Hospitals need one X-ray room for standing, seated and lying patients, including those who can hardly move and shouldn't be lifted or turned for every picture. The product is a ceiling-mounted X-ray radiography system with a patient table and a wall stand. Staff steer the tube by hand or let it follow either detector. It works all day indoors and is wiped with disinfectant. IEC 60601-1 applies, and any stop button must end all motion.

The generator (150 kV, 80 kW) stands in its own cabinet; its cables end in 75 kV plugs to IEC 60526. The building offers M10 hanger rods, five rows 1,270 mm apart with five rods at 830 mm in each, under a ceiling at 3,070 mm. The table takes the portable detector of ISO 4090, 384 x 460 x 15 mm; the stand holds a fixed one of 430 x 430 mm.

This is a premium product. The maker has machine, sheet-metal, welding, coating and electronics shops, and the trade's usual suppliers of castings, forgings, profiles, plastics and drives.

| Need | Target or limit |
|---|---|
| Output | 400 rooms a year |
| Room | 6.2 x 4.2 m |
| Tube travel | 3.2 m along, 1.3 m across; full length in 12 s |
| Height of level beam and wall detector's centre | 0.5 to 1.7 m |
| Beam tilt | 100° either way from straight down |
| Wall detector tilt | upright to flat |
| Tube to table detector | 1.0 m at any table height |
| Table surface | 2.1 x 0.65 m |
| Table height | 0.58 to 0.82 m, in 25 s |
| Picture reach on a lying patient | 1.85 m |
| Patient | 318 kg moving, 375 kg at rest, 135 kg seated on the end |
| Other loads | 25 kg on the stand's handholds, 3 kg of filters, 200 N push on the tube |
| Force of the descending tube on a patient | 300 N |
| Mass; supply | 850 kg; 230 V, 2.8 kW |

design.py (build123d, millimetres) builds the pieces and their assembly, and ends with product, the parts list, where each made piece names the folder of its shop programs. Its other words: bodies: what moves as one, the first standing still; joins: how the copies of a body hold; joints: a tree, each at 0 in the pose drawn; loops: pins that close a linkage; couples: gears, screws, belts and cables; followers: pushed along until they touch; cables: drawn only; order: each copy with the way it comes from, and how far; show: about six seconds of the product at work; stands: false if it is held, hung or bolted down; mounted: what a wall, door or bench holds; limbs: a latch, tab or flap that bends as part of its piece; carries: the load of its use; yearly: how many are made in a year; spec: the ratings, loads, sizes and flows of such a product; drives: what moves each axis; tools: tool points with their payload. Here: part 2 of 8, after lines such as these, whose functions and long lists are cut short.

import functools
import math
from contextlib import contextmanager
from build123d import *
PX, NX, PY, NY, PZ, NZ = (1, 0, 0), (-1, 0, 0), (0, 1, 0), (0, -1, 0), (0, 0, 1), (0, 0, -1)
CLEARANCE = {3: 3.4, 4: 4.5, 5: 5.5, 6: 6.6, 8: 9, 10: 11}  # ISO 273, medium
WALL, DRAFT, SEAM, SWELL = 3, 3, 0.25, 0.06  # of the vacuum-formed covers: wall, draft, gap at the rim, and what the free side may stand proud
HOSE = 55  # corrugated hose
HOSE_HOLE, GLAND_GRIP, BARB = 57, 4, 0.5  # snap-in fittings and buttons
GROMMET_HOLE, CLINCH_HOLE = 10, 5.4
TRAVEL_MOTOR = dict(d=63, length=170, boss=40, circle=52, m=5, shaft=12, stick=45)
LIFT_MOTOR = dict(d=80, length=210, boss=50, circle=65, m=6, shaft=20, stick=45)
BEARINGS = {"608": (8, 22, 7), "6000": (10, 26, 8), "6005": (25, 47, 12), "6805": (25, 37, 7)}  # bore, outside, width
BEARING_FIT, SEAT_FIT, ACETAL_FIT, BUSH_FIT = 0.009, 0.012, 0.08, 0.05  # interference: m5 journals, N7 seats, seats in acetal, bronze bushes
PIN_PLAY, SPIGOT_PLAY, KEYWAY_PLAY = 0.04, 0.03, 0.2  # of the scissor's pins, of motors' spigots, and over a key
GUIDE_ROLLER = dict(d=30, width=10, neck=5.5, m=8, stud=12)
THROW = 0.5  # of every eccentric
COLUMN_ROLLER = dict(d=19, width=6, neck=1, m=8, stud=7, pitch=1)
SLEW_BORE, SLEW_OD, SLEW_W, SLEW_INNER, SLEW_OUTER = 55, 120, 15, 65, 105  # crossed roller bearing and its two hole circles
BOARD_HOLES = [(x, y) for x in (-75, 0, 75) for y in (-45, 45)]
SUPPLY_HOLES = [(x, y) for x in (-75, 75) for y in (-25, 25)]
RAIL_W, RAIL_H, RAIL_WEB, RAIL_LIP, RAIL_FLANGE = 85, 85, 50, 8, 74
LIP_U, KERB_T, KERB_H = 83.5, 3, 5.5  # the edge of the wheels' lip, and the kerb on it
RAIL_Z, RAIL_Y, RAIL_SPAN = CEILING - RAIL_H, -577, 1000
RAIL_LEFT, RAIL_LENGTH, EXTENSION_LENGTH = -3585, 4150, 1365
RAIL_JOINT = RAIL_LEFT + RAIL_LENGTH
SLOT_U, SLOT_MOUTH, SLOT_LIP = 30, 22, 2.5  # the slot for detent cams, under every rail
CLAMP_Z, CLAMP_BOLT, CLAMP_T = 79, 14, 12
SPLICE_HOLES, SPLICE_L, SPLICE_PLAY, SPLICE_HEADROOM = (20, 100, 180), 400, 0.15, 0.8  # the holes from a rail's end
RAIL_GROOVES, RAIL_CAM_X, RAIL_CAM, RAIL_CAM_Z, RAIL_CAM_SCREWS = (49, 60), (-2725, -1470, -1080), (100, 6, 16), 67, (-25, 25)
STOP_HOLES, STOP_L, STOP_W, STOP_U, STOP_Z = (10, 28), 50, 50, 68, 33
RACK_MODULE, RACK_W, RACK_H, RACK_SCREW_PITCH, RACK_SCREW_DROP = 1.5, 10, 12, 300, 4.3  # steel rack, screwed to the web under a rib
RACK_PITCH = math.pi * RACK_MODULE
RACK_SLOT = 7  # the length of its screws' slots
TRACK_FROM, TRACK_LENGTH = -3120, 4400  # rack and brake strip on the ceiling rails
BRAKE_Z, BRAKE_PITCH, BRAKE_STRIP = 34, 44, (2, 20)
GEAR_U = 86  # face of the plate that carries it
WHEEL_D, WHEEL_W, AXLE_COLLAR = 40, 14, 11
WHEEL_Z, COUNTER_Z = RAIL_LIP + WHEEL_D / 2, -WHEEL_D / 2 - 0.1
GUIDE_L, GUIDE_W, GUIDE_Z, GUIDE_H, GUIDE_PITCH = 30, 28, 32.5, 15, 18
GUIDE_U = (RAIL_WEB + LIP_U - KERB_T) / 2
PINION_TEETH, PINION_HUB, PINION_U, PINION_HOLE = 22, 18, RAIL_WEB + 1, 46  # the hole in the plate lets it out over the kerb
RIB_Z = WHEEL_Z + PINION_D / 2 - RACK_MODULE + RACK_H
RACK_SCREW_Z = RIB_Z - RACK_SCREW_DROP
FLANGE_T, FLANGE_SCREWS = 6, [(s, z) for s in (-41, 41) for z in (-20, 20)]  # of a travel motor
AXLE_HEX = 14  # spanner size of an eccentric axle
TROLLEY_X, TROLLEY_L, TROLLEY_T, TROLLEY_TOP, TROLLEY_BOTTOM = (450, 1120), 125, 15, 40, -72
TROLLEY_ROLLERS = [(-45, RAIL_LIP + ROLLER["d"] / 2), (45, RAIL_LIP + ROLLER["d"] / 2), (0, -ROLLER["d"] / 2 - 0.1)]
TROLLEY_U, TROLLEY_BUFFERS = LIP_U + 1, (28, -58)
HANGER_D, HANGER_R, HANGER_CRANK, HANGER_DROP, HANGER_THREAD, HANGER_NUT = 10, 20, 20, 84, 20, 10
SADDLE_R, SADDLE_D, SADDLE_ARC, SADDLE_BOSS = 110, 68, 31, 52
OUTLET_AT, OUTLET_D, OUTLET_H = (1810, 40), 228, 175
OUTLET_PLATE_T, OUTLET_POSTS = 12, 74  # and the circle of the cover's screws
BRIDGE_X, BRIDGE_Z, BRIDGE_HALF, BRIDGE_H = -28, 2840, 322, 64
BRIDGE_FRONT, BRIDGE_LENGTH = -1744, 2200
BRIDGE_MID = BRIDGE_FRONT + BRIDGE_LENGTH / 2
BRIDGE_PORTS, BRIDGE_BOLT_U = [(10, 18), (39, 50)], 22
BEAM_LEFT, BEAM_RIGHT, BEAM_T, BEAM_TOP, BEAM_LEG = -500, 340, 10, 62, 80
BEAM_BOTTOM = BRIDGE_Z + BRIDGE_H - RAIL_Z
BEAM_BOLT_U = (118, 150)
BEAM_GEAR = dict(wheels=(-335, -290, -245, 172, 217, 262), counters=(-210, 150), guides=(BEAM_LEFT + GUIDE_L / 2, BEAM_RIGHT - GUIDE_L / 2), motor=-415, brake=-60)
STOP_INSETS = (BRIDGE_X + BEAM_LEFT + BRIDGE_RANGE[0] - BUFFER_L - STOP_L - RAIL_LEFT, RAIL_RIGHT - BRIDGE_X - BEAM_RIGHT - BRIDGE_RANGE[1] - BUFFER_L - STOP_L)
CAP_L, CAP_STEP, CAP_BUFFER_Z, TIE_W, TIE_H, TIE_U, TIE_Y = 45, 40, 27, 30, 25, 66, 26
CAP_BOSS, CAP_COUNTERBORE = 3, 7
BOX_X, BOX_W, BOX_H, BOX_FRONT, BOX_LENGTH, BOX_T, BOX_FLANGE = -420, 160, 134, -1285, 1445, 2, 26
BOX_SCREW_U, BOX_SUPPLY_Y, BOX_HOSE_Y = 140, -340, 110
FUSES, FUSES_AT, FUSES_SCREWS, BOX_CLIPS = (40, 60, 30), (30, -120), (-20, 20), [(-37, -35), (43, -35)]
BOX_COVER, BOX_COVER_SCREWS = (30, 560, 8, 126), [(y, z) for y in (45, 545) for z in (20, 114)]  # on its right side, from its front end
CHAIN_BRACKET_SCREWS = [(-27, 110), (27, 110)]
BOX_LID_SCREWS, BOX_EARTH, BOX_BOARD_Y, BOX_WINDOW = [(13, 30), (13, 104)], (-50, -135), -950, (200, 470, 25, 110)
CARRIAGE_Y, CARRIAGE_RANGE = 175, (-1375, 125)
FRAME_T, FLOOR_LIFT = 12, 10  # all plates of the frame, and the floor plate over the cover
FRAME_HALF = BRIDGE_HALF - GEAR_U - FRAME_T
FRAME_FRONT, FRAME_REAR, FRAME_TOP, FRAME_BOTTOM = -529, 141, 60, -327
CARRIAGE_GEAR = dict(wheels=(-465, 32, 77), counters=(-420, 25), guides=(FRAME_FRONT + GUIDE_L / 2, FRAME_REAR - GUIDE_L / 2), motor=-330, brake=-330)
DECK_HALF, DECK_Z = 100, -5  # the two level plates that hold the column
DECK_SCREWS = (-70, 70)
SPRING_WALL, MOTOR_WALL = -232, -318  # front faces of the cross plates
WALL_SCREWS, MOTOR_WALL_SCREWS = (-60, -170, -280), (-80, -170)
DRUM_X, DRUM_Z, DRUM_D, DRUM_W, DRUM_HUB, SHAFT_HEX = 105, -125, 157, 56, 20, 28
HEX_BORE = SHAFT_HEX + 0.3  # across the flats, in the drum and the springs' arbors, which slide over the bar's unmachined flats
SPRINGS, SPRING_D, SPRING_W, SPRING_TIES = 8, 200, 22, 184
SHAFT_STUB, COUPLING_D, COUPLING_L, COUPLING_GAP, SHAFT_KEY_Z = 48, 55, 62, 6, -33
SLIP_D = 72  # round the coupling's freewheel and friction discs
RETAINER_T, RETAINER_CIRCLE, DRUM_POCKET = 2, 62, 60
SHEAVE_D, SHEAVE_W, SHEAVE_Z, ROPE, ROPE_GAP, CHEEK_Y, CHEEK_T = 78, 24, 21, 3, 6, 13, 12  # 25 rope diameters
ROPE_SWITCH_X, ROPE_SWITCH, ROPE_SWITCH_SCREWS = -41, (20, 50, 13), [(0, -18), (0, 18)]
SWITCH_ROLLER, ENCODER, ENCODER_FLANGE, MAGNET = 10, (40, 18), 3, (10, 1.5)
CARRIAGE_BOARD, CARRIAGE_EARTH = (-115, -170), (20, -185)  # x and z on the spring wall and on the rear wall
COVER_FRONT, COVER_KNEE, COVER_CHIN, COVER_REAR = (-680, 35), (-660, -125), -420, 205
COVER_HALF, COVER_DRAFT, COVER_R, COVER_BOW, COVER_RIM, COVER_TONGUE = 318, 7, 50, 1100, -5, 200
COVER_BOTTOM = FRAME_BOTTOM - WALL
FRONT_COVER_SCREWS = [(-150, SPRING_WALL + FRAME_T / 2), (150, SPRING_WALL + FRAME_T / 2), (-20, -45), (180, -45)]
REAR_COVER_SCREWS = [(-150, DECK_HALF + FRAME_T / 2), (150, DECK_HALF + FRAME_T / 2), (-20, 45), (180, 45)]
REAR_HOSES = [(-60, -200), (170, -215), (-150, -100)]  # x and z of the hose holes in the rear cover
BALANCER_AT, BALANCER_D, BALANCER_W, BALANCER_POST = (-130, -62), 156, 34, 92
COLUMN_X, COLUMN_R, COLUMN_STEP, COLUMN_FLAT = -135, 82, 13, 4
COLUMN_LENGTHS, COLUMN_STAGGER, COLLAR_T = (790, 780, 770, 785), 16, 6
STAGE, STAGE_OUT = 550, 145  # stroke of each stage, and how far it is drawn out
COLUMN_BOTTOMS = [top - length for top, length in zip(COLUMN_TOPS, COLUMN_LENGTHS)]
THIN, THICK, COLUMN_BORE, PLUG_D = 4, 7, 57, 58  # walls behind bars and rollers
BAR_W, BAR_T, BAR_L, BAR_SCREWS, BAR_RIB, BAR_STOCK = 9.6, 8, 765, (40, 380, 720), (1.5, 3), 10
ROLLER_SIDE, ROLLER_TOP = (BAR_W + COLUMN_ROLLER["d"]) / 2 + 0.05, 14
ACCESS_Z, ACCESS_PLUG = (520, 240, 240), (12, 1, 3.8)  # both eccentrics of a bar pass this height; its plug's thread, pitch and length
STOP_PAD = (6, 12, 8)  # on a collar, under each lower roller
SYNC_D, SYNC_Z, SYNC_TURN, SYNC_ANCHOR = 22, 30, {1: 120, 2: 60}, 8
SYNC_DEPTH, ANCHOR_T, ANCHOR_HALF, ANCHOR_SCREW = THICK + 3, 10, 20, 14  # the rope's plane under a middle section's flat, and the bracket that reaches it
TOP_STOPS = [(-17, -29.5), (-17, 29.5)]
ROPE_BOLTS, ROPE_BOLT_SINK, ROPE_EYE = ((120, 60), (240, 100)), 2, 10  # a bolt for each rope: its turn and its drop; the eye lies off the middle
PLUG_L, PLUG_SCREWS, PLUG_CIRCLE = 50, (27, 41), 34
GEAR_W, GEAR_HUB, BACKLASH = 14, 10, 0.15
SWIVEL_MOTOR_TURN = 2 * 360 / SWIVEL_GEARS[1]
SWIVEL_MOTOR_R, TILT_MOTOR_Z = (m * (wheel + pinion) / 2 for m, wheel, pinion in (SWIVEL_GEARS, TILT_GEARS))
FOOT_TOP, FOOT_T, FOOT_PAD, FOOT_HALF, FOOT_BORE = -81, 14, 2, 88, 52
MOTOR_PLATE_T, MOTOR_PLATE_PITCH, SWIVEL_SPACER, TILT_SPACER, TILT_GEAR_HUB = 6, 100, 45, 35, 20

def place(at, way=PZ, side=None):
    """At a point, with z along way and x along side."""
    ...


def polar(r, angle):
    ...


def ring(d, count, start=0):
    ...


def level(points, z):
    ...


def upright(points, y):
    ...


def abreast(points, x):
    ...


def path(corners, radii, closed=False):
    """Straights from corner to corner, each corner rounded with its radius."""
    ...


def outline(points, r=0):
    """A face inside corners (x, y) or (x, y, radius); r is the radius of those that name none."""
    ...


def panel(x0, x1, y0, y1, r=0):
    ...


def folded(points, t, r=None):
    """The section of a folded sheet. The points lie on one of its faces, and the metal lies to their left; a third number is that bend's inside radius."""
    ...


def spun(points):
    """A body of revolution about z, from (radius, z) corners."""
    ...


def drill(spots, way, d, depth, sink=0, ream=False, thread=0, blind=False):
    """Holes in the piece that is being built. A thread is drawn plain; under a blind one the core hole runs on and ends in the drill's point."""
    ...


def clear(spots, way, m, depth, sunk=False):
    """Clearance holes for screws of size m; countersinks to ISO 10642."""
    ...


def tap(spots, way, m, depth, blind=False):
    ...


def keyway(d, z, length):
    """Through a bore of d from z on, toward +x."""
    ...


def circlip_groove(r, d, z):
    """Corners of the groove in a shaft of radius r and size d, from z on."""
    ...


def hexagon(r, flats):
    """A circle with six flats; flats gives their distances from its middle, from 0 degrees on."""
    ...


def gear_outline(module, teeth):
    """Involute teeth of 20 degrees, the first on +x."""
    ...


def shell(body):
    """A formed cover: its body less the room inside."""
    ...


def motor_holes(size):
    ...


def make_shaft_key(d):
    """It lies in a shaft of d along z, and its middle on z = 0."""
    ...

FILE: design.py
def rail_foot():
    """What all rails share, from the outer corner round to the rack's rib: cam slot, two grooves, wheel lip with its kerb, and web."""
    a, b = SLOT_U - SLOT_MOUTH / 2, SLOT_U + SLOT_MOUTH / 2
    grooves = [p for u in RAIL_GROOVES for p in ((u - 1.5, 0), (u, 1.2), (u + 1.5, 0))]
    return [(0, 0, 1.5), (a, 0), (a, SLOT_LIP), (a - 3, SLOT_LIP), (a - 3, 8), (b + 3, 8), (b + 3, SLOT_LIP), (b, SLOT_LIP), (b, 0), *grooves, (LIP_U, 0), (LIP_U, RAIL_LIP + KERB_H), (LIP_U - KERB_T, RAIL_LIP + KERB_H),
            (LIP_U - KERB_T, RAIL_LIP), (RAIL_WEB, RAIL_LIP), (RAIL_WEB, RIB_Z), (RAIL_WEB + RACK_W, RIB_Z)]


def ceiling_rail(left, length, insets):
    rib, middle = RIB_Z + 3, left + length / 2
    with BuildPart() as rail:
        with BuildSketch(Plane.YZ):
            add(outline(rail_foot() + [(RAIL_WEB + RACK_W, rib), (RAIL_WEB, rib), (RAIL_WEB, CLAMP_Z), (RAIL_FLANGE, CLAMP_Z), (RAIL_FLANGE, RAIL_H), (0, RAIL_H), (0, CLAMP_Z), (6, CLAMP_Z), (6, 71), (0, 71)], 0.4))
            add(outline([(4, 12), (RAIL_WEB - 5, 12), (RAIL_WEB - 5, STOP_Z - 7), (RAIL_WEB - 9, STOP_Z - 6), (RAIL_WEB - 9, STOP_Z + 6), (RAIL_WEB - 5, STOP_Z + 7), (RAIL_WEB - 5, RAIL_H - 4), (10, RAIL_H - 4), (10, 67), (4, 67)], 1), mode=Mode.SUBTRACT)
        extrude(amount=length / 2, both=True)
        clear([(end * (length / 2 - x), SLOT_U, 8) for end in (-1, 1) for x in SPLICE_HOLES], PZ, 6, 4)
        tap([(end * (length / 2 - inset - x), RAIL_WEB, STOP_Z) for end in (-1, 1) for inset in insets for x in STOP_HOLES], NY, 6, 9)  # for either hand
        tap([(x - middle, RAIL_WEB, RACK_SCREW_Z) for x in rack_screws(*rail_rack()) if left < x < left + length], NY, 4, 5)
    return rail.part


def make_ceiling_rail():
    with BuildPart() as rail:
        add(ceiling_rail(RAIL_LEFT, RAIL_LENGTH, STOP_INSETS[:1]))
        tap([(RAIL_LEFT + RAIL_LENGTH / 2 - x + s, RAIL_WEB, RAIL_CAM_Z) for x in RAIL_CAM_X for s in RAIL_CAM_SCREWS], NY, 4, 5)
    return rail.part


def make_rail_cam():
    """Marks a working position on the rear rail; its back lies on y = 0."""
    with BuildPart() as cam:
        Box(*RAIL_CAM, align=(Align.CENTER, Align.MIN, Align.CENTER))
        clear([(s, RAIL_CAM[1], 0) for s in RAIL_CAM_SCREWS], NY, 4, RAIL_CAM[1])
    return cam.part


def make_rail_extension():
    return ceiling_rail(RAIL_JOINT, EXTENSION_LENGTH, (0, STOP_INSETS[1]))


def make_rail_splice():
    """It fills the hollows of both rails from wall to web, and its screws draw it onto their floors, so the joint can neither step nor kink. y is the rail's u."""
    left, right, top = 10 + SPLICE_PLAY, RAIL_WEB - 9 - SPLICE_PLAY, RAIL_H - 4 - SPLICE_HEADROOM
    with BuildPart() as splice:
        with BuildSketch(Plane.YZ):
            add(panel(left, right, 12, top, 1.5))
            add(panel(left + 5, right - 5, 22, top - 10, 2), mode=Mode.SUBTRACT)
        extrude(amount=SPLICE_L / 2, both=True)
        tap([(end * x, SLOT_U, 12) for end in (-1, 1) for x in SPLICE_HOLES], PZ, 6, 10)
    return splice.part


def make_rail_clamp():
    """Its origin lies on the bolt, against the channel; it bears on its heel, and its toe, toward +y, presses the rail's flange."""
    toe = CLAMP_Z - RAIL_H
    with BuildPart() as clamp:
        with BuildSketch(Plane.YZ):
            add(outline([(-13, 0), (-13, -CLAMP_T), (CLAMP_BOLT + 5, -CLAMP_T), (CLAMP_BOLT + 5, toe), (CLAMP_BOLT - 0.5, toe), (CLAMP_BOLT - 0.5, -1), (-8, -1), (-8, 0)], 0.4))
        extrude(amount=20, both=True)
        clear([(0, 0, -CLAMP_T)], PZ, 8, CLAMP_T)
    return clamp.part


def slot_strip(length):
    """Closes the cam slot; its two legs snap over the slot's lips."""
    half = SLOT_MOUTH / 2 - 0.1
    side = [(half, 0), (half, SLOT_LIP), (half + 0.6, SLOT_LIP), (half + 0.6, SLOT_LIP + 0.5), (half - 0.3, 6), (half - 1.2, 6), (half - 1.2, 1.2)]
    with BuildPart() as strip:
        with BuildSketch(Plane.YZ):
            add(outline(side + [(-y, z) for y, z in side[::-1]]))
        extrude(amount=length / 2, both=True)
    return strip.part


def make_rail_strip():
    with BuildPart() as strip:
        add(slot_strip(RAIL_LENGTH + EXTENSION_LENGTH))
        drill([((RAIL_LENGTH - EXTENSION_LENGTH) / 2 + side * SPLICE_HOLES[0], 0, 0) for side in (-1, 1)], PZ, 8, 1.2)  # a key reaches the screws beside the joint
    return strip.part


def make_bridge_strip():
    return slot_strip(BRIDGE_LENGTH)


def rack_screws(length, middle=0):
    count = length // (2 * RACK_SCREW_PITCH)
    return [middle + k * RACK_SCREW_PITCH for k in range(-count, count + 1)]


def make_rack(length):
    """Teeth of 20 degrees, one in its middle; its back lies on z = 0, and its side on y = 0. The middle screw places it along the rail, and the others stand in slots."""
    tip, root, count = -RACK_H, 2.25 * RACK_MODULE - RACK_H, int(length / 2 / RACK_PITCH - 0.5)
    half = lambda z: RACK_PITCH / 4 - BACKLASH / 2 + (z - tip - RACK_MODULE) * math.tan(math.radians(20))
    teeth = [(k * RACK_PITCH + side * half(z), z) for k in range(-count, count + 1) for side, z in ((-1, root), (-1, tip), (1, tip), (1, root))]
    with BuildPart() as rack:
        extrude(Plane.XZ * Face(Wire.make_polygon([(-length / 2, 0), (-length / 2, root), *teeth, (length / 2, root), (length / 2, 0)])), amount=RACK_W, dir=PY, clean=False)
        extrude(Plane.YZ * outline([(0, 0), (0.5, 0), (0, -0.5)]), amount=length / 2, both=True, mode=Mode.SUBTRACT, clean=False)  # clears the rail's corner
        with BuildSketch(Plane.XZ), Locations(*[(x, -RACK_SCREW_DROP) for x in rack_screws(length) if x]):
            SlotOverall(RACK_SLOT, CLEARANCE[4])
        extrude(amount=-RACK_W, mode=Mode.SUBTRACT, clean=False)
        clear([(0, 0, -RACK_SCREW_DROP)], PY, 4, RACK_W)
    return rack.part


def in_mesh(middle, pinion):
    """The nearest place for a rack's middle at which a tooth lies over the pinion."""
    return pinion + RACK_PITCH * round((middle - pinion) / RACK_PITCH)


def rail_rack():
    """Its length, and its middle along the room."""
    return TRACK_LENGTH, in_mesh(TRACK_FROM + TRACK_LENGTH / 2, BRIDGE_X + BEAM_GEAR["motor"])


def bridge_rack():
    """Its length, and its middle along the left bridge rail."""
    return BRIDGE_LENGTH - 100, in_mesh(0, BRIDGE_MID - CARRIAGE_Y - CARRIAGE_GEAR["motor"])


def make_rack_pinion():
    """Hub from z = 0, teeth above it."""
    with BuildPart() as pinion:
        Cylinder(13, PINION_HUB, align=(Align.CENTER, Align.CENTER, Align.MIN))
        with BuildSketch(Plane.XY.offset(PINION_HUB)):
            add(gear_outline(RACK_MODULE, PINION_TEETH))
        extrude(amount=RACK_W)
        Hole(TRAVEL_MOTOR["shaft"] / 2)
        keyway(TRAVEL_MOTOR["shaft"], 0, PINION_HUB + RACK_W)
        drill([(0, 13, 7)], NY, 6, 9)
    return pinion.part


def brake_strip(length):
    with BuildPart() as strip:
        Box(length, *BRAKE_STRIP, align=(Align.CENTER, Align.MIN, Align.CENTER))
    return strip.part


def make_rail_brake_strip():
    return brake_strip(TRACK_LENGTH)


def make_bridge_brake_strip():
    return brake_strip(BRIDGE_LENGTH - 100)


def make_rail_brake():
    """Permanent-magnet brake; its back lies on z = 0."""
    depth = GEAR_U - RAIL_WEB - BRAKE_STRIP[0] - 0.2
    with BuildPart() as brake:
        with BuildSketch():
            RectangleRounded(70, 22, 3)
        extrude(amount=depth)
        with Locations((0, -5, depth), (0, 5, depth)):
            Box(60, 2, 2, mode=Mode.SUBTRACT)  # gaps between the poles
        drill([(x * BRAKE_PITCH / 2, 0, 0) for x in (-1, 1)], PZ, 5, 12)
    return brake.part


def make_end_stop():
    """Its buffer stops the bridge, and its outer end the hose trolleys; its origin lies on the web, on the side that faces the rail's end."""
    with BuildPart() as stop:
        Box(STOP_L, STOP_W, 25, align=(Align.MIN, Align.MIN, Align.CENTER))
        clear([(x, STOP_W, 0) for x in STOP_HOLES], NY, 6, STOP_W)
        tap([(STOP_L, STOP_U - RAIL_WEB, 0)], NX, 6, 13.5, blind=True)
    return stop.part


# ======================================================================= running gear

def make_wheel():
    """Acetal tyre; z runs outward from its inner face. Its bearing sits between a shoulder and a bead."""
    _, d, width = BEARINGS["6000"]
    r, d, seat = WHEEL_D / 2, d - ACETAL_FIT, (WHEEL_W - width) / 2
    with BuildPart() as wheel:
        with BuildSketch(Plane.XZ):
            add(outline([(d / 2 - 2, 0), (r - 1, 0), (r, 1), (r, WHEEL_W - 1), (r - 1, WHEEL_W), (d / 2 + 0.5, WHEEL_W),
                         (d / 2 - BARB, seat + width + 0.6), (d / 2 - BARB, seat + width + 0.1), (d / 2, seat + width + 0.1), (d / 2, seat), (d / 2 - 2, seat)]))
        revolve(axis=Axis.Z)
    return wheel.part


def axle_journal():
    """Corners of the bearing's seat with its circlip groove, from the collar to the axis."""
    bore, _, width = BEARINGS["6000"]
    r, top = (bore + BEARING_FIT) / 2, AXLE_COLLAR + width + 2.5
    return [(r, AXLE_COLLAR), *circlip_groove(r, bore, AXLE_COLLAR + width), (r, top - 0.4), (r - 0.4, top), (0, top)]


def make_wheel_axle():
    with BuildPart() as axle:
        with BuildSketch(Plane.XZ):
            add(outline([(0, 0), (6.7, 0), (7, 0.3), (7, AXLE_COLLAR), *axle_journal()]))
        revolve(axis=Axis.Z)
        tap([(0, 0, 0)], PZ, 6, axle_journal()[-1][1])
    return axle.part


def make_eccentric_axle():
    """A spanner turns it about its screw until the wheel touches the rail."""
    with BuildPart() as axle:
        with BuildSketch():
            RegularPolygon(AXLE_HEX / 2, 6, major_radius=False)
        extrude(amount=AXLE_COLLAR)
        add(spun([(0, AXLE_COLLAR), *axle_journal()]))
        tap([(-THROW, 0, 0)], PZ, 6, axle_journal()[-1][1])
    return axle.part


def make_motor_flange():
    """A travel motor comes off with it from the inside, its pinion through the plate. The motor stands on z = 0."""
    with BuildPart() as flange:
        with BuildSketch():
            RectangleRounded(100, 66, 6)
        extrude(amount=FLANGE_T)
        drill([(0, 0, 0)], PZ, TRAVEL_MOTOR["boss"] + SPIGOT_PLAY, FLANGE_T, ream=True)
        clear(level(motor_holes(TRAVEL_MOTOR), FLANGE_T), NZ, 5, FLANGE_T, sunk=True)
        drill(level(FLANGE_SCREWS, 0), PZ, 7, FLANGE_T)  # their play sets the mesh
    return flange.part


def make_guide_block():
    """Meets the rail's buffer, and on the guiding rail carries a guide roller. Its back lies on y = 0."""
    with BuildPart() as block:
        Box(GUIDE_L, GUIDE_W, GUIDE_H, align=(Align.CENTER, Align.MAX, Align.CENTER))
        tap([(x * GUIDE_PITCH / 2, 0, 0) for x in (-1, 1)], NY, 5, 13, blind=True)
        tap([(0, GUIDE_U - GEAR_U, -GUIDE_H / 2)], PZ, GUIDE_ROLLER["m"], GUIDE_H)
    return block.part


def running_gear_holes(spot, way, t, stations, driven):
    """Holes for wheels, guides and the motor or brake. spot(s, z) is a point on the plate's face toward the rail, and way leads into the plate."""
    clear([spot(s, WHEEL_Z) for s in stations["wheels"]] + [spot(s, COUNTER_Z) for s in stations["counters"]], way, 6, t)
    clear([spot(s + k * GUIDE_PITCH / 2, GUIDE_Z) for s in stations["guides"] for k in (-1, 1)], way, 5, t)
    if driven:
        drill([spot(stations["motor"], WHEEL_Z)], way, PINION_HOLE, t)
        tap([spot(stations["motor"] + s, WHEEL_Z + z) for s, z in FLANGE_SCREWS], way, 6, t)
    else:
        clear([spot(stations["brake"] + k * BRAKE_PITCH / 2, BRAKE_Z) for k in (-1, 1)], way, 5, t)


# ======================================================================= hose trolleys and outlet

def make_trolley_plate():
    half = TROLLEY_L / 2
    with BuildPart() as plate:
        with BuildSketch(Plane.XZ):
            add(panel(-half, half, TROLLEY_BOTTOM, TROLLEY_TOP, 4))
        extrude(amount=-TROLLEY_T)
        tap(upright(TROLLEY_ROLLERS, 0), PY, 6, TROLLEY_T)
        for side, way in ((-1, PX), (1, NX)):
            tap([(side * half, TROLLEY_T / 2, z) for z in TROLLEY_BUFFERS], way, 4, 10, blind=True)
        tap([(0, TROLLEY_T / 2, TROLLEY_BOTTOM)], PZ, HANGER_D, HANGER_THREAD + 2, blind=True)
    return plate.part


def hanger_path():
    return [(0, 0, HANGER_THREAD), (0, 0, -22), (HANGER_CRANK, 0, -48), (HANGER_CRANK, 0, -HANGER_DROP - HANGER_THREAD)]


def make_hose_hanger():
    with BuildPart() as hanger:
        with BuildSketch(Plane.XY.offset(HANGER_THREAD)):
            Circle(HANGER_D / 2)
        sweep(path=path(hanger_path(), [HANGER_R] * 4))
    return hanger.part


def make_hose_saddle():
    """Two arched shells, screwed together on the hose; its origin lies on the hose at the crown."""
    with BuildPart() as saddle:
        for r, mode in ((SADDLE_D / 2, Mode.ADD), (HOSE / 2, Mode.SUBTRACT)):
            with BuildSketch(Plane(Pos(0, 0, -SADDLE_R) * Rot(0, -SADDLE_ARC, 0) * Pos(0, 0, SADDLE_R) * Plane.YZ.location)):
                Circle(r)
            revolve(axis=Axis((0, 0, -SADDLE_R), PY), revolution_arc=2 * SADDLE_ARC, mode=mode)
            if mode == Mode.ADD:
                Cylinder(HANGER_D + 1, SADDLE_BOSS, align=(Align.CENTER, Align.CENTER, Align.MIN))
        with Locations(*[Pos(x, 0, z) * Rot(90, 0, 0) for x, z in ((-36, 32), (36, 32), (0, -38))]):  # lugs and screw heads
            Cylinder(7, 20)
            Cylinder(3.8, 24)
        drill([(0, 0, SADDLE_BOSS)], NZ, HANGER_D, HANGER_THREAD + 1)
    return saddle.part


@functools.cache
def outlet_body(inset=0, past=0):
    r, h = OUTLET_D / 2 - inset, OUTLET_H - inset
    return spun([(0, -past), (r + 0.1 * past, -past), (r - 0.1 * h, h, 62 - inset), (0, h)])


def outlet_posts():
    return ring(OUTLET_POSTS, 4, 45)


def make_hose_outlet():
    """One half of the cover."""
    with BuildPart() as outlet:
        add(shell(outlet_body))
        split(bisect_by=Plane.XZ.offset(0.5), keep=Keep.TOP)
        drill([(0, 0, OUTLET_H)], NZ, HOSE_HOLE, 2 * WALL)
        clear(level(outlet_posts()[2:], OUTLET_H), NZ, 4, WALL)
    return outlet.part


def make_outlet_plate():
    """It is anchored to the building, and takes the hose's pull."""
    with BuildPart() as plate:
        with BuildSketch():
            Circle(OUTLET_D / 2 - WALL - 2)
        extrude(amount=OUTLET_PLATE_T)
        Cylinder(HOSE_HOLE / 2 + 4, OUTLET_PLATE_T - GLAND_GRIP, align=(Align.CENTER, Align.CENTER, Align.MIN), mode=Mode.SUBTRACT)  # room for the fitting's barbs
        Cylinder(HOSE_HOLE / 2, 3 * OUTLET_PLATE_T, mode=Mode.SUBTRACT)
        clear(level(ring(160, 4), 0), PZ, 8, OUTLET_PLATE_T)  # M8 anchors
        tap(level(outlet_posts(), 0), PZ, 4, OUTLET_PLATE_T)
    return plate.part


# ======================================================================= bridge

def bridge_bolts():
    """Where the beams' bolts stand, along the bridge from its middle."""
    return [RAIL_Y + side * (RAIL_SPAN / 2 - u) - BRIDGE_MID for side in (-1, 1) for u in BEAM_BOLT_U]


def make_bridge_rail():
    half = BRIDGE_LENGTH / 2
    with BuildPart() as rail:
        with BuildSketch(Plane.YZ):
            add(outline(rail_foot() + [(RAIL_WEB + RACK_W, BRIDGE_H - 8), (RAIL_FLANGE, BRIDGE_H - 8), (RAIL_FLANGE, BRIDGE_H), (0, BRIDGE_H, 1.5)], 0.4))
            add(outline([(4, 24), (16, 24), (16, 12), (RAIL_WEB - 5, 12), (RAIL_WEB - 5, 44), (33, 44), (33, BRIDGE_H - 8), (4, BRIDGE_H - 8)], 2), mode=Mode.SUBTRACT)
            with Locations(*BRIDGE_PORTS):
                Circle(2.1, mode=Mode.SUBTRACT)  # screw ports for M5
        extrude(amount=half, both=True)
        for end, way in ((-1, PX), (1, NX)):
            tap(abreast(BRIDGE_PORTS, end * half), way, 5, 16, blind=True)
        tap([(hand * s, BRIDGE_BOLT_U, BRIDGE_H) for hand in (-1, 1) for s in bridge_bolts()], NZ, 8, 8)  # for either hand
        tap([(x, RAIL_WEB, RACK_SCREW_Z) for x in rack_screws(*bridge_rack())], NY, 4, 7.2, blind=True)
    return rail.part


def bridge_beam(hand):
    """The angle that carries the bridge along one ceiling rail, in that rail's u and z; hand is 1 in front and -1 behind."""
    u, z = GEAR_U, BEAM_BOTTOM
    with BuildPart() as beam:
        with BuildSketch(Plane.YZ.offset(hand * BEAM_LEFT)):
            add(outline([(u, z), (u + BEAM_LEG, z), (u + BEAM_LEG, z + BEAM_T), (u + BEAM_T, z + BEAM_T, 3), (u + BEAM_T, BEAM_TOP), (u, BEAM_TOP)], 1))
        extrude(amount=hand * (BEAM_RIGHT - BEAM_LEFT))
        running_gear_holes(lambda s, height: (hand * s, u, height), PY, BEAM_T, BEAM_GEAR, hand > 0)
        clear([(side * (BRIDGE_HALF - BRIDGE_BOLT_U), bolt, z + BEAM_T) for side in (-1, 1) for bolt in BEAM_BOLT_U], NZ, 8, BEAM_T)
        clear([(hand * (BOX_X + side * (BOX_W - BOX_FLANGE) / 2), BOX_SCREW_U, z + BEAM_T) for side in (-1, 1)], NZ, 4, BEAM_T)
    return beam.part


def make_drive_beam():
    return bridge_beam(1)


def make_brake_beam():
    return bridge_beam(-1)


def bridge_cap(hand):
    """Closes a bridge rail and carries the tie and a buffer. x is hand times u, y the rail's height, z runs out from its end."""
    with BuildPart() as cap:
        with BuildSketch():
            add(outline([(hand * u, *rest) for u, *rest in [(-2, -2), (RAIL_W + 2, -2), (RAIL_W + 2, 10), (80, 17, 6.5), (80, CAP_STEP), (52, CAP_STEP, 6.5), (52, BRIDGE_H + 2), (-2, BRIDGE_H + 2)]], 3))
        extrude(amount=CAP_L - CAP_BOSS)
        with BuildSketch(Plane.XY.offset(CAP_L - CAP_BOSS)):
            with Locations((hand * 25, BRIDGE_H / 2 + 2)):
                RectangleRounded(46, 52, 4)
        extrude(amount=CAP_BOSS)
        ports = [(hand * u, z, CAP_L) for u, z in BRIDGE_PORTS]
        with Locations(*ports):
            Cylinder(5, 2 * CAP_COUNTERBORE, mode=Mode.SUBTRACT)
        clear(ports, NZ, 5, CAP_L)
        tap([(hand * STOP_U, CAP_BUFFER_Z, 0)], PZ, 6, 13.5, blind=True)
        tap([(hand * TIE_U, CAP_STEP, TIE_Y)], NY, 6, 17, blind=True)
    return cap.part


def make_left_bridge_cap():
    return bridge_cap(1)


def make_right_bridge_cap():
    return bridge_cap(-1)


def make_bridge_tie():
    with BuildPart() as tie:
        with BuildSketch(Plane.YZ):
            Rectangle(TIE_W, TIE_H, align=(Align.CENTER, Align.MIN))
        extrude(amount=BRIDGE_HALF - 59, both=True)
        clear([(side * (BRIDGE_HALF - TIE_U), 0, TIE_H) for side in (-1, 1)], NZ, 6, TIE_H)
    return tie.part


def box_screws():
    return [(side * (BOX_W - BOX_FLANGE) / 2, RAIL_Y + rail * (RAIL_SPAN / 2 - BOX_SCREW_U) - BOX_FRONT, BOX_H) for side in (-1, 1) for rail in (-1, 1)]


def box_supply_holes():
    return [(y, BOX_SUPPLY_Y - BOX_FRONT + x, 0) for x, y in SUPPLY_HOLES]


def box_board_holes():
    return [(y, BOX_BOARD_Y - BOX_FRONT + x, 0) for x, y in BOARD_HOLES]


def box_fuse_holes():
    return [(FUSES_AT[0], FUSES_AT[1] - BOX_FRONT + y, 0) for y in FUSES_SCREWS]


def make_feed_fuses():
    """One stud for the supply, and two fused outlets under a lid."""
    with BuildPart() as block:
        with BuildSketch():
            RectangleRounded(*FUSES[:2], 3)
        extrude(amount=FUSES[2])
        chamfer(block.faces().sort_by(Axis.Z)[-1].edges(), 2)
        drill([(0, y, 0) for y in FUSES_SCREWS], PZ, 4, 8)
    return block.part


def make_bridge_box():
    """The duct beside the bridge that holds the crane's supply and cable slack; its origin lies under its front end."""
    half = BOX_W / 2
    with BuildPart() as box:
        with BuildSketch(Plane.XZ):
            add(folded([(BOX_FLANGE - half, BOX_H), (-half, BOX_H), (-half, 0), (half, 0), (half, BOX_H), (half - BOX_FLANGE, BOX_H)], BOX_T))
        extrude(amount=-BOX_LENGTH)
        with BuildSketch(Plane.YZ.offset(half)):  # the board is reached here
            add(panel(*BOX_WINDOW, 8))
        extrude(amount=-BOX_T, mode=Mode.SUBTRACT)
        drill(abreast(BOX_COVER_SCREWS, half), NX, CLINCH_HOLE, BOX_T)
        drill(box_screws(), NZ, CLINCH_HOLE, BOX_T)
        clear(box_board_holes(), PZ, 3, BOX_T)
        clear(box_supply_holes() + box_fuse_holes(), PZ, 4, BOX_T)
        drill([(0, BOX_HOSE_Y - BOX_FRONT, 0)], PZ, HOSE_HOLE, BOX_T)
        drill([(x, y - BOX_FRONT, 0) for x, y in [BOX_EARTH, *BOX_CLIPS]], PZ, CLINCH_HOLE, BOX_T)
        for side, way in ((-1, PX), (1, NX)):
            clear([(side * half, BOX_LENGTH - y, z) for y, z in BOX_LID_SCREWS], way, 4, BOX_T)
    return box.part


def make_box_cover():
    with BuildPart() as cover:
        with BuildSketch(Plane.YZ):
            add(panel(*BOX_COVER, 4))
        extrude(amount=BOX_T)
        clear(abreast(BOX_COVER_SCREWS, 0), PX, 4, BOX_T)
    return cover.part


def box_end():
    half = BOX_W / 2 - BOX_T
    with BuildPart() as end:
        with BuildSketch(Plane.XY.offset(2 * BOX_T)):
            add(folded([(-half, 22), (-half, 0), (half, 0), (half, 22)], BOX_T))
        extrude(amount=BOX_H - 4 * BOX_T)
    return end.part


def make_box_end():
    with BuildPart() as end:
        add(box_end())
        drill(upright(CHAIN_BRACKET_SCREWS, 0), PY, CLINCH_HOLE, BOX_T)
    return end.part


def make_box_lid():
    """The rear end comes off for the supply."""
    with BuildPart() as lid:
        add(box_end())
        for side, way in ((-1, PX), (1, NX)):
            drill(abreast(BOX_LID_SCREWS, side * (BOX_W / 2 - BOX_T)), way, CLINCH_HOLE, BOX_T)
    return lid.part


def make_chain_bracket():
    """Hat section on the box's front, where a room with a cable chain fastens it."""
    with BuildPart() as bracket:
        with BuildSketch(Plane.XY.offset(42)):
            add(folded([(35, 0), (14, 0), (14, -20), (-14, -20), (-14, 0), (-35, 0)], BOX_T))
        extrude(amount=BOX_H - 26)
        clear(upright(CHAIN_BRACKET_SCREWS, 0), NY, 4, BOX_T)
    return bracket.part


# ======================================================================= carriage

def frame_screws():
    """y and z of the screws through each side plate."""
    return ([(y, z) for y in DECK_SCREWS for z in (DECK_Z + FRAME_T / 2, FRAME_BOTTOM + FLOOR_LIFT + FRAME_T / 2)]
            + [(y + FRAME_T / 2, z) for y in (SPRING_WALL, DECK_HALF) for z in WALL_SCREWS] + [(MOTOR_WALL + FRAME_T / 2, z) for z in MOTOR_WALL_SCREWS])


def side_plate(hand):
    """Its face toward the rail lies on x = 0; hand is -1 on the left."""
    way = (-hand, 0, 0)
    with BuildPart() as plate:
        with BuildSketch(Plane.YZ):
            add(outline([(FRAME_FRONT, FRAME_TOP), (FRAME_FRONT, -50), (MOTOR_WALL - 15, -200), (SPRING_WALL - 15, FRAME_BOTTOM + 4), (FRAME_REAR, FRAME_BOTTOM + 4), (FRAME_REAR, FRAME_TOP)], 8))
            add(panel(-195, 70, -280, -100, 30), mode=Mode.SUBTRACT)
        extrude(amount=-hand * FRAME_T)
        running_gear_holes(lambda s, z: (0, s, z), way, FRAME_T, CARRIAGE_GEAR, hand < 0)
        clear(abreast(frame_screws(), 0), way, 6, FRAME_T, sunk=True)
        if hand > 0:
            tap([(0, *BALANCER_AT)], way, 8, FRAME_T)
    return plate.part


def make_left_side_plate():
    return side_plate(-1)

def make_right_side_plate():
    return side_plate(1)


def tap_wall_edges(heights):
    for side, way in ((-1, PX), (1, NX)):
        tap([(side * FRAME_HALF, FRAME_T / 2, z) for z in heights], way, 6, 16, blind=True)


def retainer_screws():
    return ring(RETAINER_CIRCLE, 3)


def make_bearing_retainer():
    """Keeps a drum bearing's outer ring in its wall."""
    with BuildPart() as retainer:
        with BuildSketch():
            Circle(RETAINER_CIRCLE / 2 + 7)
            Circle(BEARINGS["6005"][1] / 2 - 2.5, mode=Mode.SUBTRACT)
        extrude(amount=RETAINER_T)
        clear(level(retainer_screws(), 0), PZ, 4, RETAINER_T)
    return retainer.part


def bearing_wall(cover_screws):
    """A cross plate with the seat of a drum bearing; its front face lies on y = 0."""
    with BuildPart() as wall:
        with BuildSketch(Plane.XZ):
            add(panel(-FRAME_HALF, FRAME_HALF, FRAME_BOTTOM, DECK_Z - 10, 2))
            add(panel(-10, 180, -295, -245, 20), mode=Mode.SUBTRACT)
            add(panel(-185, -35, -105, -45, 20), mode=Mode.SUBTRACT)
        extrude(amount=-FRAME_T)
        drill([(DRUM_X, 0, DRUM_Z)], PY, BEARINGS["6005"][1] - SEAT_FIT, FRAME_T, ream=True)
        tap([(DRUM_X + x, 0, DRUM_Z + z) for x, z in retainer_screws()], PY, 4, FRAME_T)
        tap_wall_edges(WALL_SCREWS)
        tap([(x, FRAME_T / 2, FRAME_BOTTOM) for x, _ in cover_screws[:2]], PZ, 4, 10, blind=True)
    return wall.part


def spring_ties():
    return [(DRUM_X + x, DRUM_Z + z) for x, z in ring(SPRING_TIES, 3, 90)]


def make_spring_wall():
    with BuildPart() as wall:
        add(bearing_wall(FRONT_COVER_SCREWS))
        tap(upright(spring_ties(), 0), PY, 8, FRAME_T)
        tap([(CARRIAGE_BOARD[0] + x, 0, CARRIAGE_BOARD[1] + z) for x, z in BOARD_HOLES], PY, 3, FRAME_T)
    return wall.part


def make_rear_wall():
    with BuildPart() as wall:
        add(bearing_wall(REAR_COVER_SCREWS))
        drill([(REAR_HOSES[0][0], 0, REAR_HOSES[0][1])], PY, HOSE_HOLE, FRAME_T)
        tap(upright([CARRIAGE_EARTH], 0), PY, 4, FRAME_T)
    return wall.part


def make_motor_wall():
    with BuildPart() as wall:
        with BuildSketch(Plane.XZ):
            add(panel(-FRAME_HALF, FRAME_HALF, DRUM_Z - 65, DRUM_Z + 65, 2))
            add(panel(-185, 30, DRUM_Z - 35, DRUM_Z + 35, 25), mode=Mode.SUBTRACT)
        extrude(amount=-FRAME_T)
        drill([(DRUM_X, 0, DRUM_Z)], PY, LIFT_MOTOR["boss"] + 1, FRAME_T)
        clear([(DRUM_X + x, FRAME_T, DRUM_Z + z) for x, z in motor_holes(LIFT_MOTOR)], NY, 6, FRAME_T, sunk=True)
        tap_wall_edges(MOTOR_WALL_SCREWS)
    return wall.part


def on_flat(k, turn, side=0, depth=0):
    """x and y of a point on a flat of column section k, side along the flat and depth under it."""
    (x, y), (a, b) = polar(COLUMN_R - COLUMN_FLAT - k * COLUMN_STEP - depth, turn), polar(side, turn + 90)
    return x + a, y + b


def bar_turns(k):
    return [60 * (k % 2) + 120 * n for n in range(3)]


def column_outline(k, more=0):
    r = COLUMN_R - k * COLUMN_STEP + more
    return hexagon(r, [r - COLUMN_FLAT] * 6)


def column_screws():
    return collar_screws(0)


def cheek_screws():
    return [(COLUMN_X + (SHEAVE_D - ROPE) / 2 + x, side * (CHEEK_Y + CHEEK_T / 2)) for x in (-15, 15) for side in (-1, 1)]


def tap_deck_edges():
    for side, way in ((-1, PX), (1, NX)):
        tap([(side * FRAME_HALF, y, FRAME_T / 2) for y in DECK_SCREWS], way, 6, 16, blind=True)


def make_column_plate():
    """The column hangs under it, and the rope sheave stands on it."""
    with BuildPart() as plate:
        with BuildSketch():
            add(panel(-FRAME_HALF, FRAME_HALF, -DECK_HALF, DECK_HALF, 2))
            add(panel(-25, 180, -55, 55, 20), mode=Mode.SUBTRACT)
            add(panel(COLUMN_X - 10, COLUMN_X + SHEAVE_D + 1, -CHEEK_Y, CHEEK_Y, 3), mode=Mode.SUBTRACT)  # the sheave dips in here
        extrude(amount=FRAME_T)
        tap([(ROPE_SWITCH_X + x, y, FRAME_T) for x, y in ROPE_SWITCH_SCREWS], NZ, 4, FRAME_T)
        x, y = on_flat(2, SYNC_TURN[1], -SYNC_D / 2, -3)
        drill([(COLUMN_X + x, y, FRAME_T)], NZ, 2, FRAME_T)  # the first synchronising rope's nipple sits over it
        clear([(COLUMN_X + x, y, FRAME_T) for x, y in column_screws()], NZ, 4, FRAME_T)
        clear(level(cheek_screws(), 0), PZ, 5, FRAME_T, sunk=True)
        tap([(COLUMN_X + x, y, 0) for x, y in TOP_STOPS], PZ, 4, FRAME_T)
        tap_deck_edges()
    return plate.part


def make_floor_plate():
    """Steadies the column at the foot of the carriage."""
    with BuildPart() as plate:
        with BuildSketch():
            add(panel(-FRAME_HALF, FRAME_HALF, -DECK_HALF, DECK_HALF, 2))
            add(Pos(COLUMN_X, 0) * column_outline(0, 0.2), mode=Mode.SUBTRACT)
            add(panel(5, 155, -65, 65, 25), mode=Mode.SUBTRACT)
        extrude(amount=FRAME_T)
        tap(level(FRONT_COVER_SCREWS[2:] + REAR_COVER_SCREWS[2:], 0), PZ, 4, FRAME_T)
        tap_deck_edges()
    return plate.part


def make_sheave_cheek():
    """Its origin lies on the sheave's axis."""
    foot = DECK_Z + FRAME_T - SHEAVE_Z
    with BuildPart() as cheek:
        with BuildSketch(Plane.XZ):
            add(outline([(-24, foot, 1), (24, foot, 1), (24, 14, 12), (-24, 14, 12)]))
        extrude(amount=-CHEEK_T)
        drill([(0, 0, 0)], PY, BEARINGS["608"][0], CHEEK_T, ream=True)
        tap([(x, CHEEK_T / 2, foot) for x in (-15, 15)], PZ, 5, 15, blind=True)
        tap([(0, CHEEK_T / 2, 14)], NZ, 4, 11)  # a set screw holds the pin
    return cheek.part


def rope_grooves(r, middles, depth=3):
    return [p for z in middles for p in ((r, z - 2), (r - depth, z - 2), (r - depth, z + 2), (r, z + 2))]  # square grooves


def make_rope_sheave():
    _, d, width = BEARINGS["608"]
    r, d, half = SHEAVE_D / 2, d - ACETAL_FIT, SHEAVE_W / 2
    with BuildPart() as sheave:  # the cheeks keep its bearings in
        with BuildSketch(Plane.XZ):
            add(outline([(d / 2, -half), (r - 0.5, -half), (r, 0.5 - half), *rope_grooves(r, (-ROPE_GAP, ROPE_GAP)), (r, half - 0.5), (r - 0.5, half), (d / 2, half),
                         (d / 2, half - width), (d / 2 - 2, half - width), (d / 2 - 2, width - half), (d / 2, width - half)]))
        revolve(axis=Axis.Z)
    return sheave.part


def rope_tangent():
    """The angle at which the lift ropes leave their sheave and meet the drum, and x and z of the sheave's middle."""
    x, r, big = COLUMN_X + (SHEAVE_D - ROPE) / 2, (SHEAVE_D - ROPE) / 2, (DRUM_D + ROPE) / 2
    run, rise = x - DRUM_X, SHEAVE_Z - DRUM_Z
    return math.degrees(math.atan2(rise, run) - math.acos((big - r) / math.hypot(run, rise))), x, SHEAVE_Z


def make_rope_switch():
    """Two switches in one case. Each taut rope holds a sprung roller down by 6 of its 9 mm; at 3 it opens the stop loop."""
    angle, x, z = rope_tangent()
    cos, sin = polar(1, angle)
    height = z + (SHEAVE_D / 2 - ROPE - SWITCH_ROLLER / 2 - (ROPE_SWITCH_X - x) * cos) / sin - DECK_Z - FRAME_T
    with BuildPart() as switch:
        Box(*ROPE_SWITCH, align=(Align.CENTER, Align.CENTER, Align.MIN))
        with Locations(*[(0, side * ROPE_GAP, height) for side in (-1, 1)]):
            Box(4, 11, height, align=(Align.CENTER, Align.CENTER, Align.MAX))
            Cylinder(SWITCH_ROLLER / 2, 9, rotation=(90, 0, 0))
        clear(level(ROPE_SWITCH_SCREWS, 0), PZ, 4, ROPE_SWITCH[2])
    return switch.part


def make_drum_encoder():
    """Reads a magnet on the drum's shaft, so the height stays known when the coupling slips. Its face lies on z = 0."""
    r, (d, height) = RETAINER_CIRCLE / 2 + 7, ENCODER
    with BuildPart() as encoder:
        add(spun([(0, 0), (r, 0), (r, ENCODER_FLANGE), (d / 2, ENCODER_FLANGE), (d / 2, height, 2), (0, height)]))
        clear(level(retainer_screws(), 0), PZ, 4, ENCODER_FLANGE)
    return encoder.part


def make_drum_shaft():
    """Hexagon bar with a journal at each end; z runs from its front shoulder to the rear."""
    length, d, width = DECK_HALF - SPRING_WALL - FRAME_T, BEARINGS["6005"][0] + BEARING_FIT, BEARINGS["6005"][2]
    with BuildPart() as shaft:
        with BuildSketch():
            RegularPolygon(SHAFT_HEX / 2, 6, major_radius=False)
        extrude(amount=length)
        add(spun([(0, -SHAFT_STUB), (d / 2 - 1, -SHAFT_STUB), (d / 2, 1 - SHAFT_STUB), (d / 2, length + width - 1), (d / 2 - 1, length + width), (0, length + width)]))
        add(Pos(0, 0, SHAFT_KEY_Z) * Rot(0, 0, 180) * make_shaft_key(BEARINGS["6005"][0]), mode=Mode.SUBTRACT)
    return shaft.part


def make_rope_drum():
    r, half = DRUM_D / 2, DRUM_W / 2
    with BuildPart() as drum:
        with BuildSketch(Plane.XZ):
            add(outline([(0, -half), (r + 6, -half), (r + 6, 4 - half), (r, 4 - half), (r, half - 4), (r + 6, half - 4), (r + 6, half), (30, half), (30, half + DRUM_HUB - 1), (29, half + DRUM_HUB), (0, half + DRUM_HUB)]))
        revolve(axis=Axis.Z)
        with BuildSketch(Plane.XY.offset(-half)):
            RegularPolygon(HEX_BORE / 2, 6, major_radius=False)
        extrude(amount=DRUM_W + DRUM_HUB, mode=Mode.SUBTRACT)
        tap([(0, 30, half + DRUM_HUB / 2)], NY, 8, 17)
        drill([(DRUM_POCKET, 0, -half)], PZ, 20, DRUM_W)  # both ropes' ferrules lie in here
        drill([(r, 0, side * ROPE_GAP) for side in (-1, 1)], NX, ROPE + 0.5, r - DRUM_POCKET - 9)
    return drum.part


def make_spring_case():
    r = SPRING_D / 2
    with BuildPart() as case:
        add(spun([(22.1, 0), (r - 1, 0), (r, 1), (r, SPRING_W - 1), (r - 1, SPRING_W), (22.1, SPRING_W), (22.1, SPRING_W - 1.5), (r - 16, SPRING_W - 1.5), (r - 16, 1.5), (22.1, 1.5)]))
        drill(level(ring(SPRING_TIES, 3, 90), 0), PZ, 9, SPRING_W)
    return case.part


def make_spring_arbor():
    """The arbor with its coiled band, drawn as a solid roll."""
    with BuildPart() as arbor:
        add(spun([(0, 0.5), (22, 0.5), (22, 1.6), (62, 1.6), (62, SPRING_W - 1.6), (22, SPRING_W - 1.6), (22, SPRING_W - 0.5), (0, SPRING_W - 0.5)]))
        with BuildSketch():
            RegularPolygon(HEX_BORE / 2, 6, major_radius=False)
        extrude(amount=SPRING_W, mode=Mode.SUBTRACT)
    return arbor.part


def make_coupling():
    """Its freewheel lifts and holds the head with the motor's whole force. Downward only its friction discs drive, with 150 N on top of the springs' balance:
    that is what a patient meets, and what a hand needs to push the head up against the closed brake. Its halves are drawn as one"""
    r, a, b = COUPLING_D / 2, BEARINGS["6005"][0] / 2, LIFT_MOTOR["shaft"] / 2
    with BuildPart() as coupling:
        add(spun([(a, 0), (r, 0), (r, 19), (SLIP_D / 2, 19), (SLIP_D / 2, 43), (r, 43), (r, COUPLING_L), (b, COUPLING_L), (b, 32), (a, 32)]))
        keyway(2 * a, 0, 32)
        keyway(2 * b, 32, COUPLING_L - 32)
        drill([(0, r, 12), (0, r, COUPLING_L - 12)], NY, 8, r - 8)
    return coupling.part


@functools.cache
def cover_core():
    """The carriage cover is this core, grown all round by its corner radius."""
    lean, top, low = math.tan(math.radians(COVER_DRAFT)), 140, COVER_BOTTOM + COVER_R
    half = lambda z: COVER_HALF - COVER_R / math.cos(math.radians(COVER_DRAFT)) + (z - COVER_RIM) * lean
    rear = lambda z: COVER_REAR - COVER_R + (z - COVER_RIM) * lean / 2
    slope = math.atan2(COVER_KNEE[1] - COVER_BOTTOM, COVER_CHIN - COVER_KNEE[0])
    chin = COVER_CHIN + COVER_R * math.tan(slope / 2)
    with BuildPart() as core:
        with BuildSketch(Plane.YZ):
            add(outline([(chin, low), (rear(low), low), (rear(top), top), (chin - (top - low) / math.tan(slope), top)]))
        extrude(amount=400, both=True)
        with BuildSketch(Plane.XZ):
            add(outline([(-half(low), low), (half(low), low), (half(top), top), (-half(top), top)]))
        extrude(amount=1000, both=True, mode=Mode.INTERSECT)
        with Locations(Pos(0, *COVER_FRONT) * Rot(COVER_DRAFT, 0, 0) * Pos(0, COVER_BOW + COVER_R, 0)):
            Cylinder(COVER_BOW, 1400, rotation=(0, 0, 90), mode=Mode.INTERSECT)  # the bowed front
    return core.part


@functools.cache
def cover_body(inset=0, past=0):
    with BuildPart() as body:
        add(cover_core())
        offset(amount=COVER_R - inset, kind=Kind.ARC)
        split(bisect_by=Plane.XY.offset(COVER_FRONT[1] + past), keep=Keep.BOTTOM)
    return body.part


def carriage_cover(screws, keep):
    with BuildPart() as cover:
        add(shell(cover_body))
        split(bisect_by=Plane.XZ.offset(0.5 if keep == Keep.TOP else -0.5), keep=keep)
        with BuildSketch(Plane.XY.offset(COVER_RIM)):
            Rectangle(2000, 2000)
            add(panel(-COVER_TONGUE, COVER_TONGUE, -900, -500), mode=Mode.SUBTRACT)  # the tongue between the rails stays
        extrude(amount=100, mode=Mode.SUBTRACT)
        drill([(COLUMN_X, 0, COVER_BOTTOM)], PZ, 2 * COLUMN_R + 4, 10)
        clear(level(screws, COVER_BOTTOM), PZ, 4, WALL)
    return cover.part


def make_front_carriage_cover():
    with BuildPart() as cover:
        add(carriage_cover(FRONT_COVER_SCREWS, Keep.TOP))
        drill([(COVER_HALF, *BALANCER_AT)], NX, 22, 20)
    return cover.part


def rear_hose_place(x, z):
    """Just outside the cover's leaning back, with z outward."""
    lean = math.atan(math.tan(math.radians(COVER_DRAFT)) / 2)
    out = Vector(0, math.cos(lean), -math.sin(lean))
    return place(Vector(x, COVER_REAR - COVER_R + (z - COVER_RIM) * math.tan(lean), z) + out * (COVER_R + 0.5), tuple(out))


def make_rear_carriage_cover():
    with BuildPart() as cover:
        add(carriage_cover(REAR_COVER_SCREWS, Keep.BOTTOM))
        for x, z in REAR_HOSES:
            hole = Plane(rear_hose_place(x, z))
            drill([hole.offset(2).origin], tuple(-hole.z_dir), HOSE_HOLE, 4 * WALL)
    return cover.part


def make_hose_balancer():
    r = BALANCER_D / 2
    with BuildPart() as balancer:
        add(spun([(4.5, 0), (r, 0, 5), (r, BALANCER_W, 10), (4.5, BALANCER_W)]))
    return balancer.part


# ======================================================================= telescope

def roller_heights(k):
    """From the foot of section k; the lower rollers meet the rubber pads on the collar round them at full stroke."""
    drawn_in = COLUMN_BOTTOMS[k] + STAGE_OUT
    return COLUMN_LENGTHS[k] - ROLLER_TOP, COLUMN_BOTTOMS[k - 1] + STAGE + STOP_PAD[2] + COLUMN_ROLLER["d"] / 2 - drawn_in


def collar_screws(k):
    return [on_flat(k, turn, side, THICK / 2) for turn in bar_turns(k + 1) for side in (-14, 14)]


def column_section(k):
    """Section k stands on z = 0. Three thin flats carry guide bars inside, between two ribs, and three thick ones rollers outside."""
    r, length = COLUMN_R - k * COLUMN_STEP, COLUMN_LENGTHS[k]
    inward = lambda turn: (*polar(-1, turn), 0)
    with BuildPart() as section:
        with BuildSketch():
            add(column_outline(k))
            if k < 3:
                add(hexagon(r - 3, [r - COLUMN_FLAT - (THIN if 60 * n in bar_turns(k) else THICK) for n in range(6)]), mode=Mode.SUBTRACT)
                with Locations(*[Pos(*on_flat(k, turn, side * (BAR_W + BAR_RIB[1] + 0.1) / 2, THIN)) * Rot(0, 0, turn) for turn in bar_turns(k) for side in (-1, 1)]):
                    Rectangle(2 * BAR_RIB[0], BAR_RIB[1])
            else:
                Circle(COLUMN_BORE / 2, mode=Mode.SUBTRACT)
        extrude(amount=length)
        if k < 3:
            for turn in bar_turns(k):
                clear([(*on_flat(k, turn), z) for z in BAR_SCREWS], inward(turn), 4, THIN, sunk=True)
                drill([(*on_flat(k, turn, ROLLER_SIDE), ACCESS_Z[k])], inward(turn), ACCESS_PLUG[0], THIN, thread=ACCESS_PLUG[1])  # the eccentrics are set through it
            tap(level(collar_screws(k), 0), PZ, 4, 12, blind=True)
        if k > 0:
            for turn in bar_turns(k - 1):
                drill([(*on_flat(k, turn, side), z) for side in (-ROLLER_SIDE, ROLLER_SIDE) for z in roller_heights(k)], inward(turn), COLUMN_ROLLER["m"], THICK if k < 3 else 18, thread=COLUMN_ROLLER["pitch"])
        if k in SYNC_TURN:
            clear([(*on_flat(k, SYNC_TURN[k]), SYNC_Z)], inward(SYNC_TURN[k]), 4, THICK, sunk=True)
        if k > 1:  # anchor of the rope that lifts the section round this one
            drill([(*on_flat(k, SYNC_TURN[k - 1], SYNC_D / 2), length - SYNC_ANCHOR)], inward(SYNC_TURN[k - 1]), 2.5, THICK if k < 3 else 15)
        if k == 0:
            tap(level(column_screws(), length), NZ, 4, 15, blind=True)
        if k == 1:
            clear([(*on_flat(k, SYNC_TURN[2], side * ANCHOR_SCREW), length - SYNC_ANCHOR) for side in (-1, 1)], inward(SYNC_TURN[2]), 4, THIN, sunk=True)
        if k == 3:
            drill([(0, 0, 0)], PZ, PLUG_D + 0.25, PLUG_L + 2, blind=True)
            for turn, drop in ROPE_BOLTS:
                drill([(*on_flat(k, turn), length - drop)], inward(turn), CLEARANCE[10], 12, sink=22.4 + 2 * ROPE_BOLT_SINK)
                tap([(*on_flat(k, turn + 180), length - drop)], inward(turn + 180), 10, 12)
            for turn in bar_turns(1):
                clear([(*on_flat(k, turn), z) for z in PLUG_SCREWS], inward(turn), 6, 11, sunk=True)
    return section.part


def make_outer_section():
    return column_section(0)


def make_second_section():
    return column_section(1)


def make_third_section():
    return column_section(2)


def make_inner_section():
    return column_section(3)


def make_guide_bar():
    """Its back lies on x = 0."""
    with BuildPart() as bar:
        Box(BAR_T, BAR_W, BAR_L, align=(Align.MAX, Align.CENTER, Align.MIN))
        tap([(0, 0, z) for z in BAR_SCREWS], NX, 4, BAR_T)
    return bar.part


def collar(k):
    """The steel ring under section k that keeps the next one in; the whole hanging weight bends it with about 45 MPa."""
    with BuildPart() as ring_:
        with BuildSketch():
            add(column_outline(k, 2.5))
            add(column_outline(k + 1, 1), mode=Mode.SUBTRACT)
        extrude(amount=COLLAR_T)
        clear(level(collar_screws(k), 0), PZ, 4, COLLAR_T, sunk=True)
    return ring_.part


def make_outer_collar():
    return collar(0)


def make_second_collar():
    return collar(1)


def make_third_collar():
    return collar(2)


def make_stop_pad():
    with BuildPart() as pad:
        Box(*STOP_PAD, align=(Align.CENTER, Align.CENTER, Align.MIN))
    return pad.part


def make_access_plug():
    """Its face lies on z = 0."""
    d, _, length = ACCESS_PLUG
    with BuildPart() as plug:
        add(spun([(0, -length), (d / 2 - 0.5, -length), (d / 2, 0.5 - length), (d / 2, 0), (0, 0)]))
        with BuildSketch():
            RegularPolygon(2, 6, major_radius=False)
        extrude(amount=-2.5, mode=Mode.SUBTRACT)
    return plug.part


def make_sync_anchor():
    """Reaches from the second section's wall over the third one's top edge, so that the rope hangs plumb to its sheave. Its back lies on x = 0, astride the ribs."""
    reach, ribs = COLUMN_STEP + SYNC_DEPTH - THIN, BAR_W / 2 + BAR_RIB[1] + 1
    with BuildPart() as anchor:
        with BuildSketch():
            add(outline([(0, -ANCHOR_HALF), (0, -ribs), (-2.5, -ribs), (-2.5, ribs), (0, ribs), (0, ANCHOR_HALF), (-15, ANCHOR_HALF, 3), (-reach - 5, -5, 3), (-reach - 5, -ANCHOR_HALF, 5)], 1))
        extrude(amount=ANCHOR_T / 2, both=True)
        tap([(0, side * ANCHOR_SCREW, 0) for side in (-1, 1)], NX, 4, 9.5, blind=True)
        drill([(-reach, -SYNC_D / 2, ANCHOR_T / 2)], NZ, 2, ANCHOR_T)  # the rope's nipple sits over it
    return anchor.part


def make_sync_sheave():
    r = SYNC_D / 2
    with BuildPart() as sheave:
        add(spun([(2, 0), (4, 0), (4, 0.5), (r + 1, 0.5), (r + 1, 2), (r - 0.8, 2.2), (r - 0.8, 3.8), (r + 1, 4), (r + 1, 5.4), (2, 5.4)]))
    return sheave.part


def make_column_plug():
    r = PLUG_D / 2
    with BuildPart() as plug:
        with BuildSketch(Plane.XZ):
            add(outline([(0, 0), (r - 0.5, 0), (r, 0.5), (r, PLUG_L - 1), (r - 1, PLUG_L), (0, PLUG_L)]))
        revolve(axis=Axis.Z)
        tap(level(ring(PLUG_CIRCLE, 4, 45), 0), PZ, 8, 16, blind=True)
        for turn in bar_turns(1):
            tap([(*polar(r, turn), z) for z in PLUG_SCREWS], (*polar(-1, turn), 0), 6, 13, blind=True)
    return plug.part


# ======================================================================= L-block

def slew_holes(circle):
    return ring(circle, 8, 22.5)


def make_slew_outer():
    """Outer ring of a crossed roller bearing."""
    r, w = SLEW_OD / 2, SLEW_W
    with BuildPart() as outer:
        add(spun([(44.1, 0), (r - 0.6, 0), (r, 0.6), (r, w - 0.6), (r - 0.6, w), (44.1, w), (44.1, w / 2 + 3), (47.1, w / 2), (44.1, w / 2 - 3)]))
        drill(level(slew_holes(SLEW_OUTER), 0), PZ, 5, w)
    return outer.part


def make_slew_inner():
    r, w = SLEW_BORE / 2, SLEW_W
    with BuildPart() as inner:
        add(spun([(r, 0), (44, 0), (44, w / 2 - 3), (47, w / 2), (44, w / 2 + 3), (44, w), (r, w)]))
        drill(level(slew_holes(SLEW_INNER), 0), PZ, 5, w)
    return inner.part


def swivel_motor_place():
    """On the foot, under the swivel motor; x runs along the motor's plate."""
    return Rot(0, 0, SWIVEL_MOTOR_TURN) * Pos(SWIVEL_MOTOR_R, 0, FOOT_TOP) * Rot(0, 0, 90)


def swivel_spacers():
    return [tuple((swivel_motor_place() * Pos(side * MOTOR_PLATE_PITCH / 2, 0, 0)).position) for side in (-1, 1)]
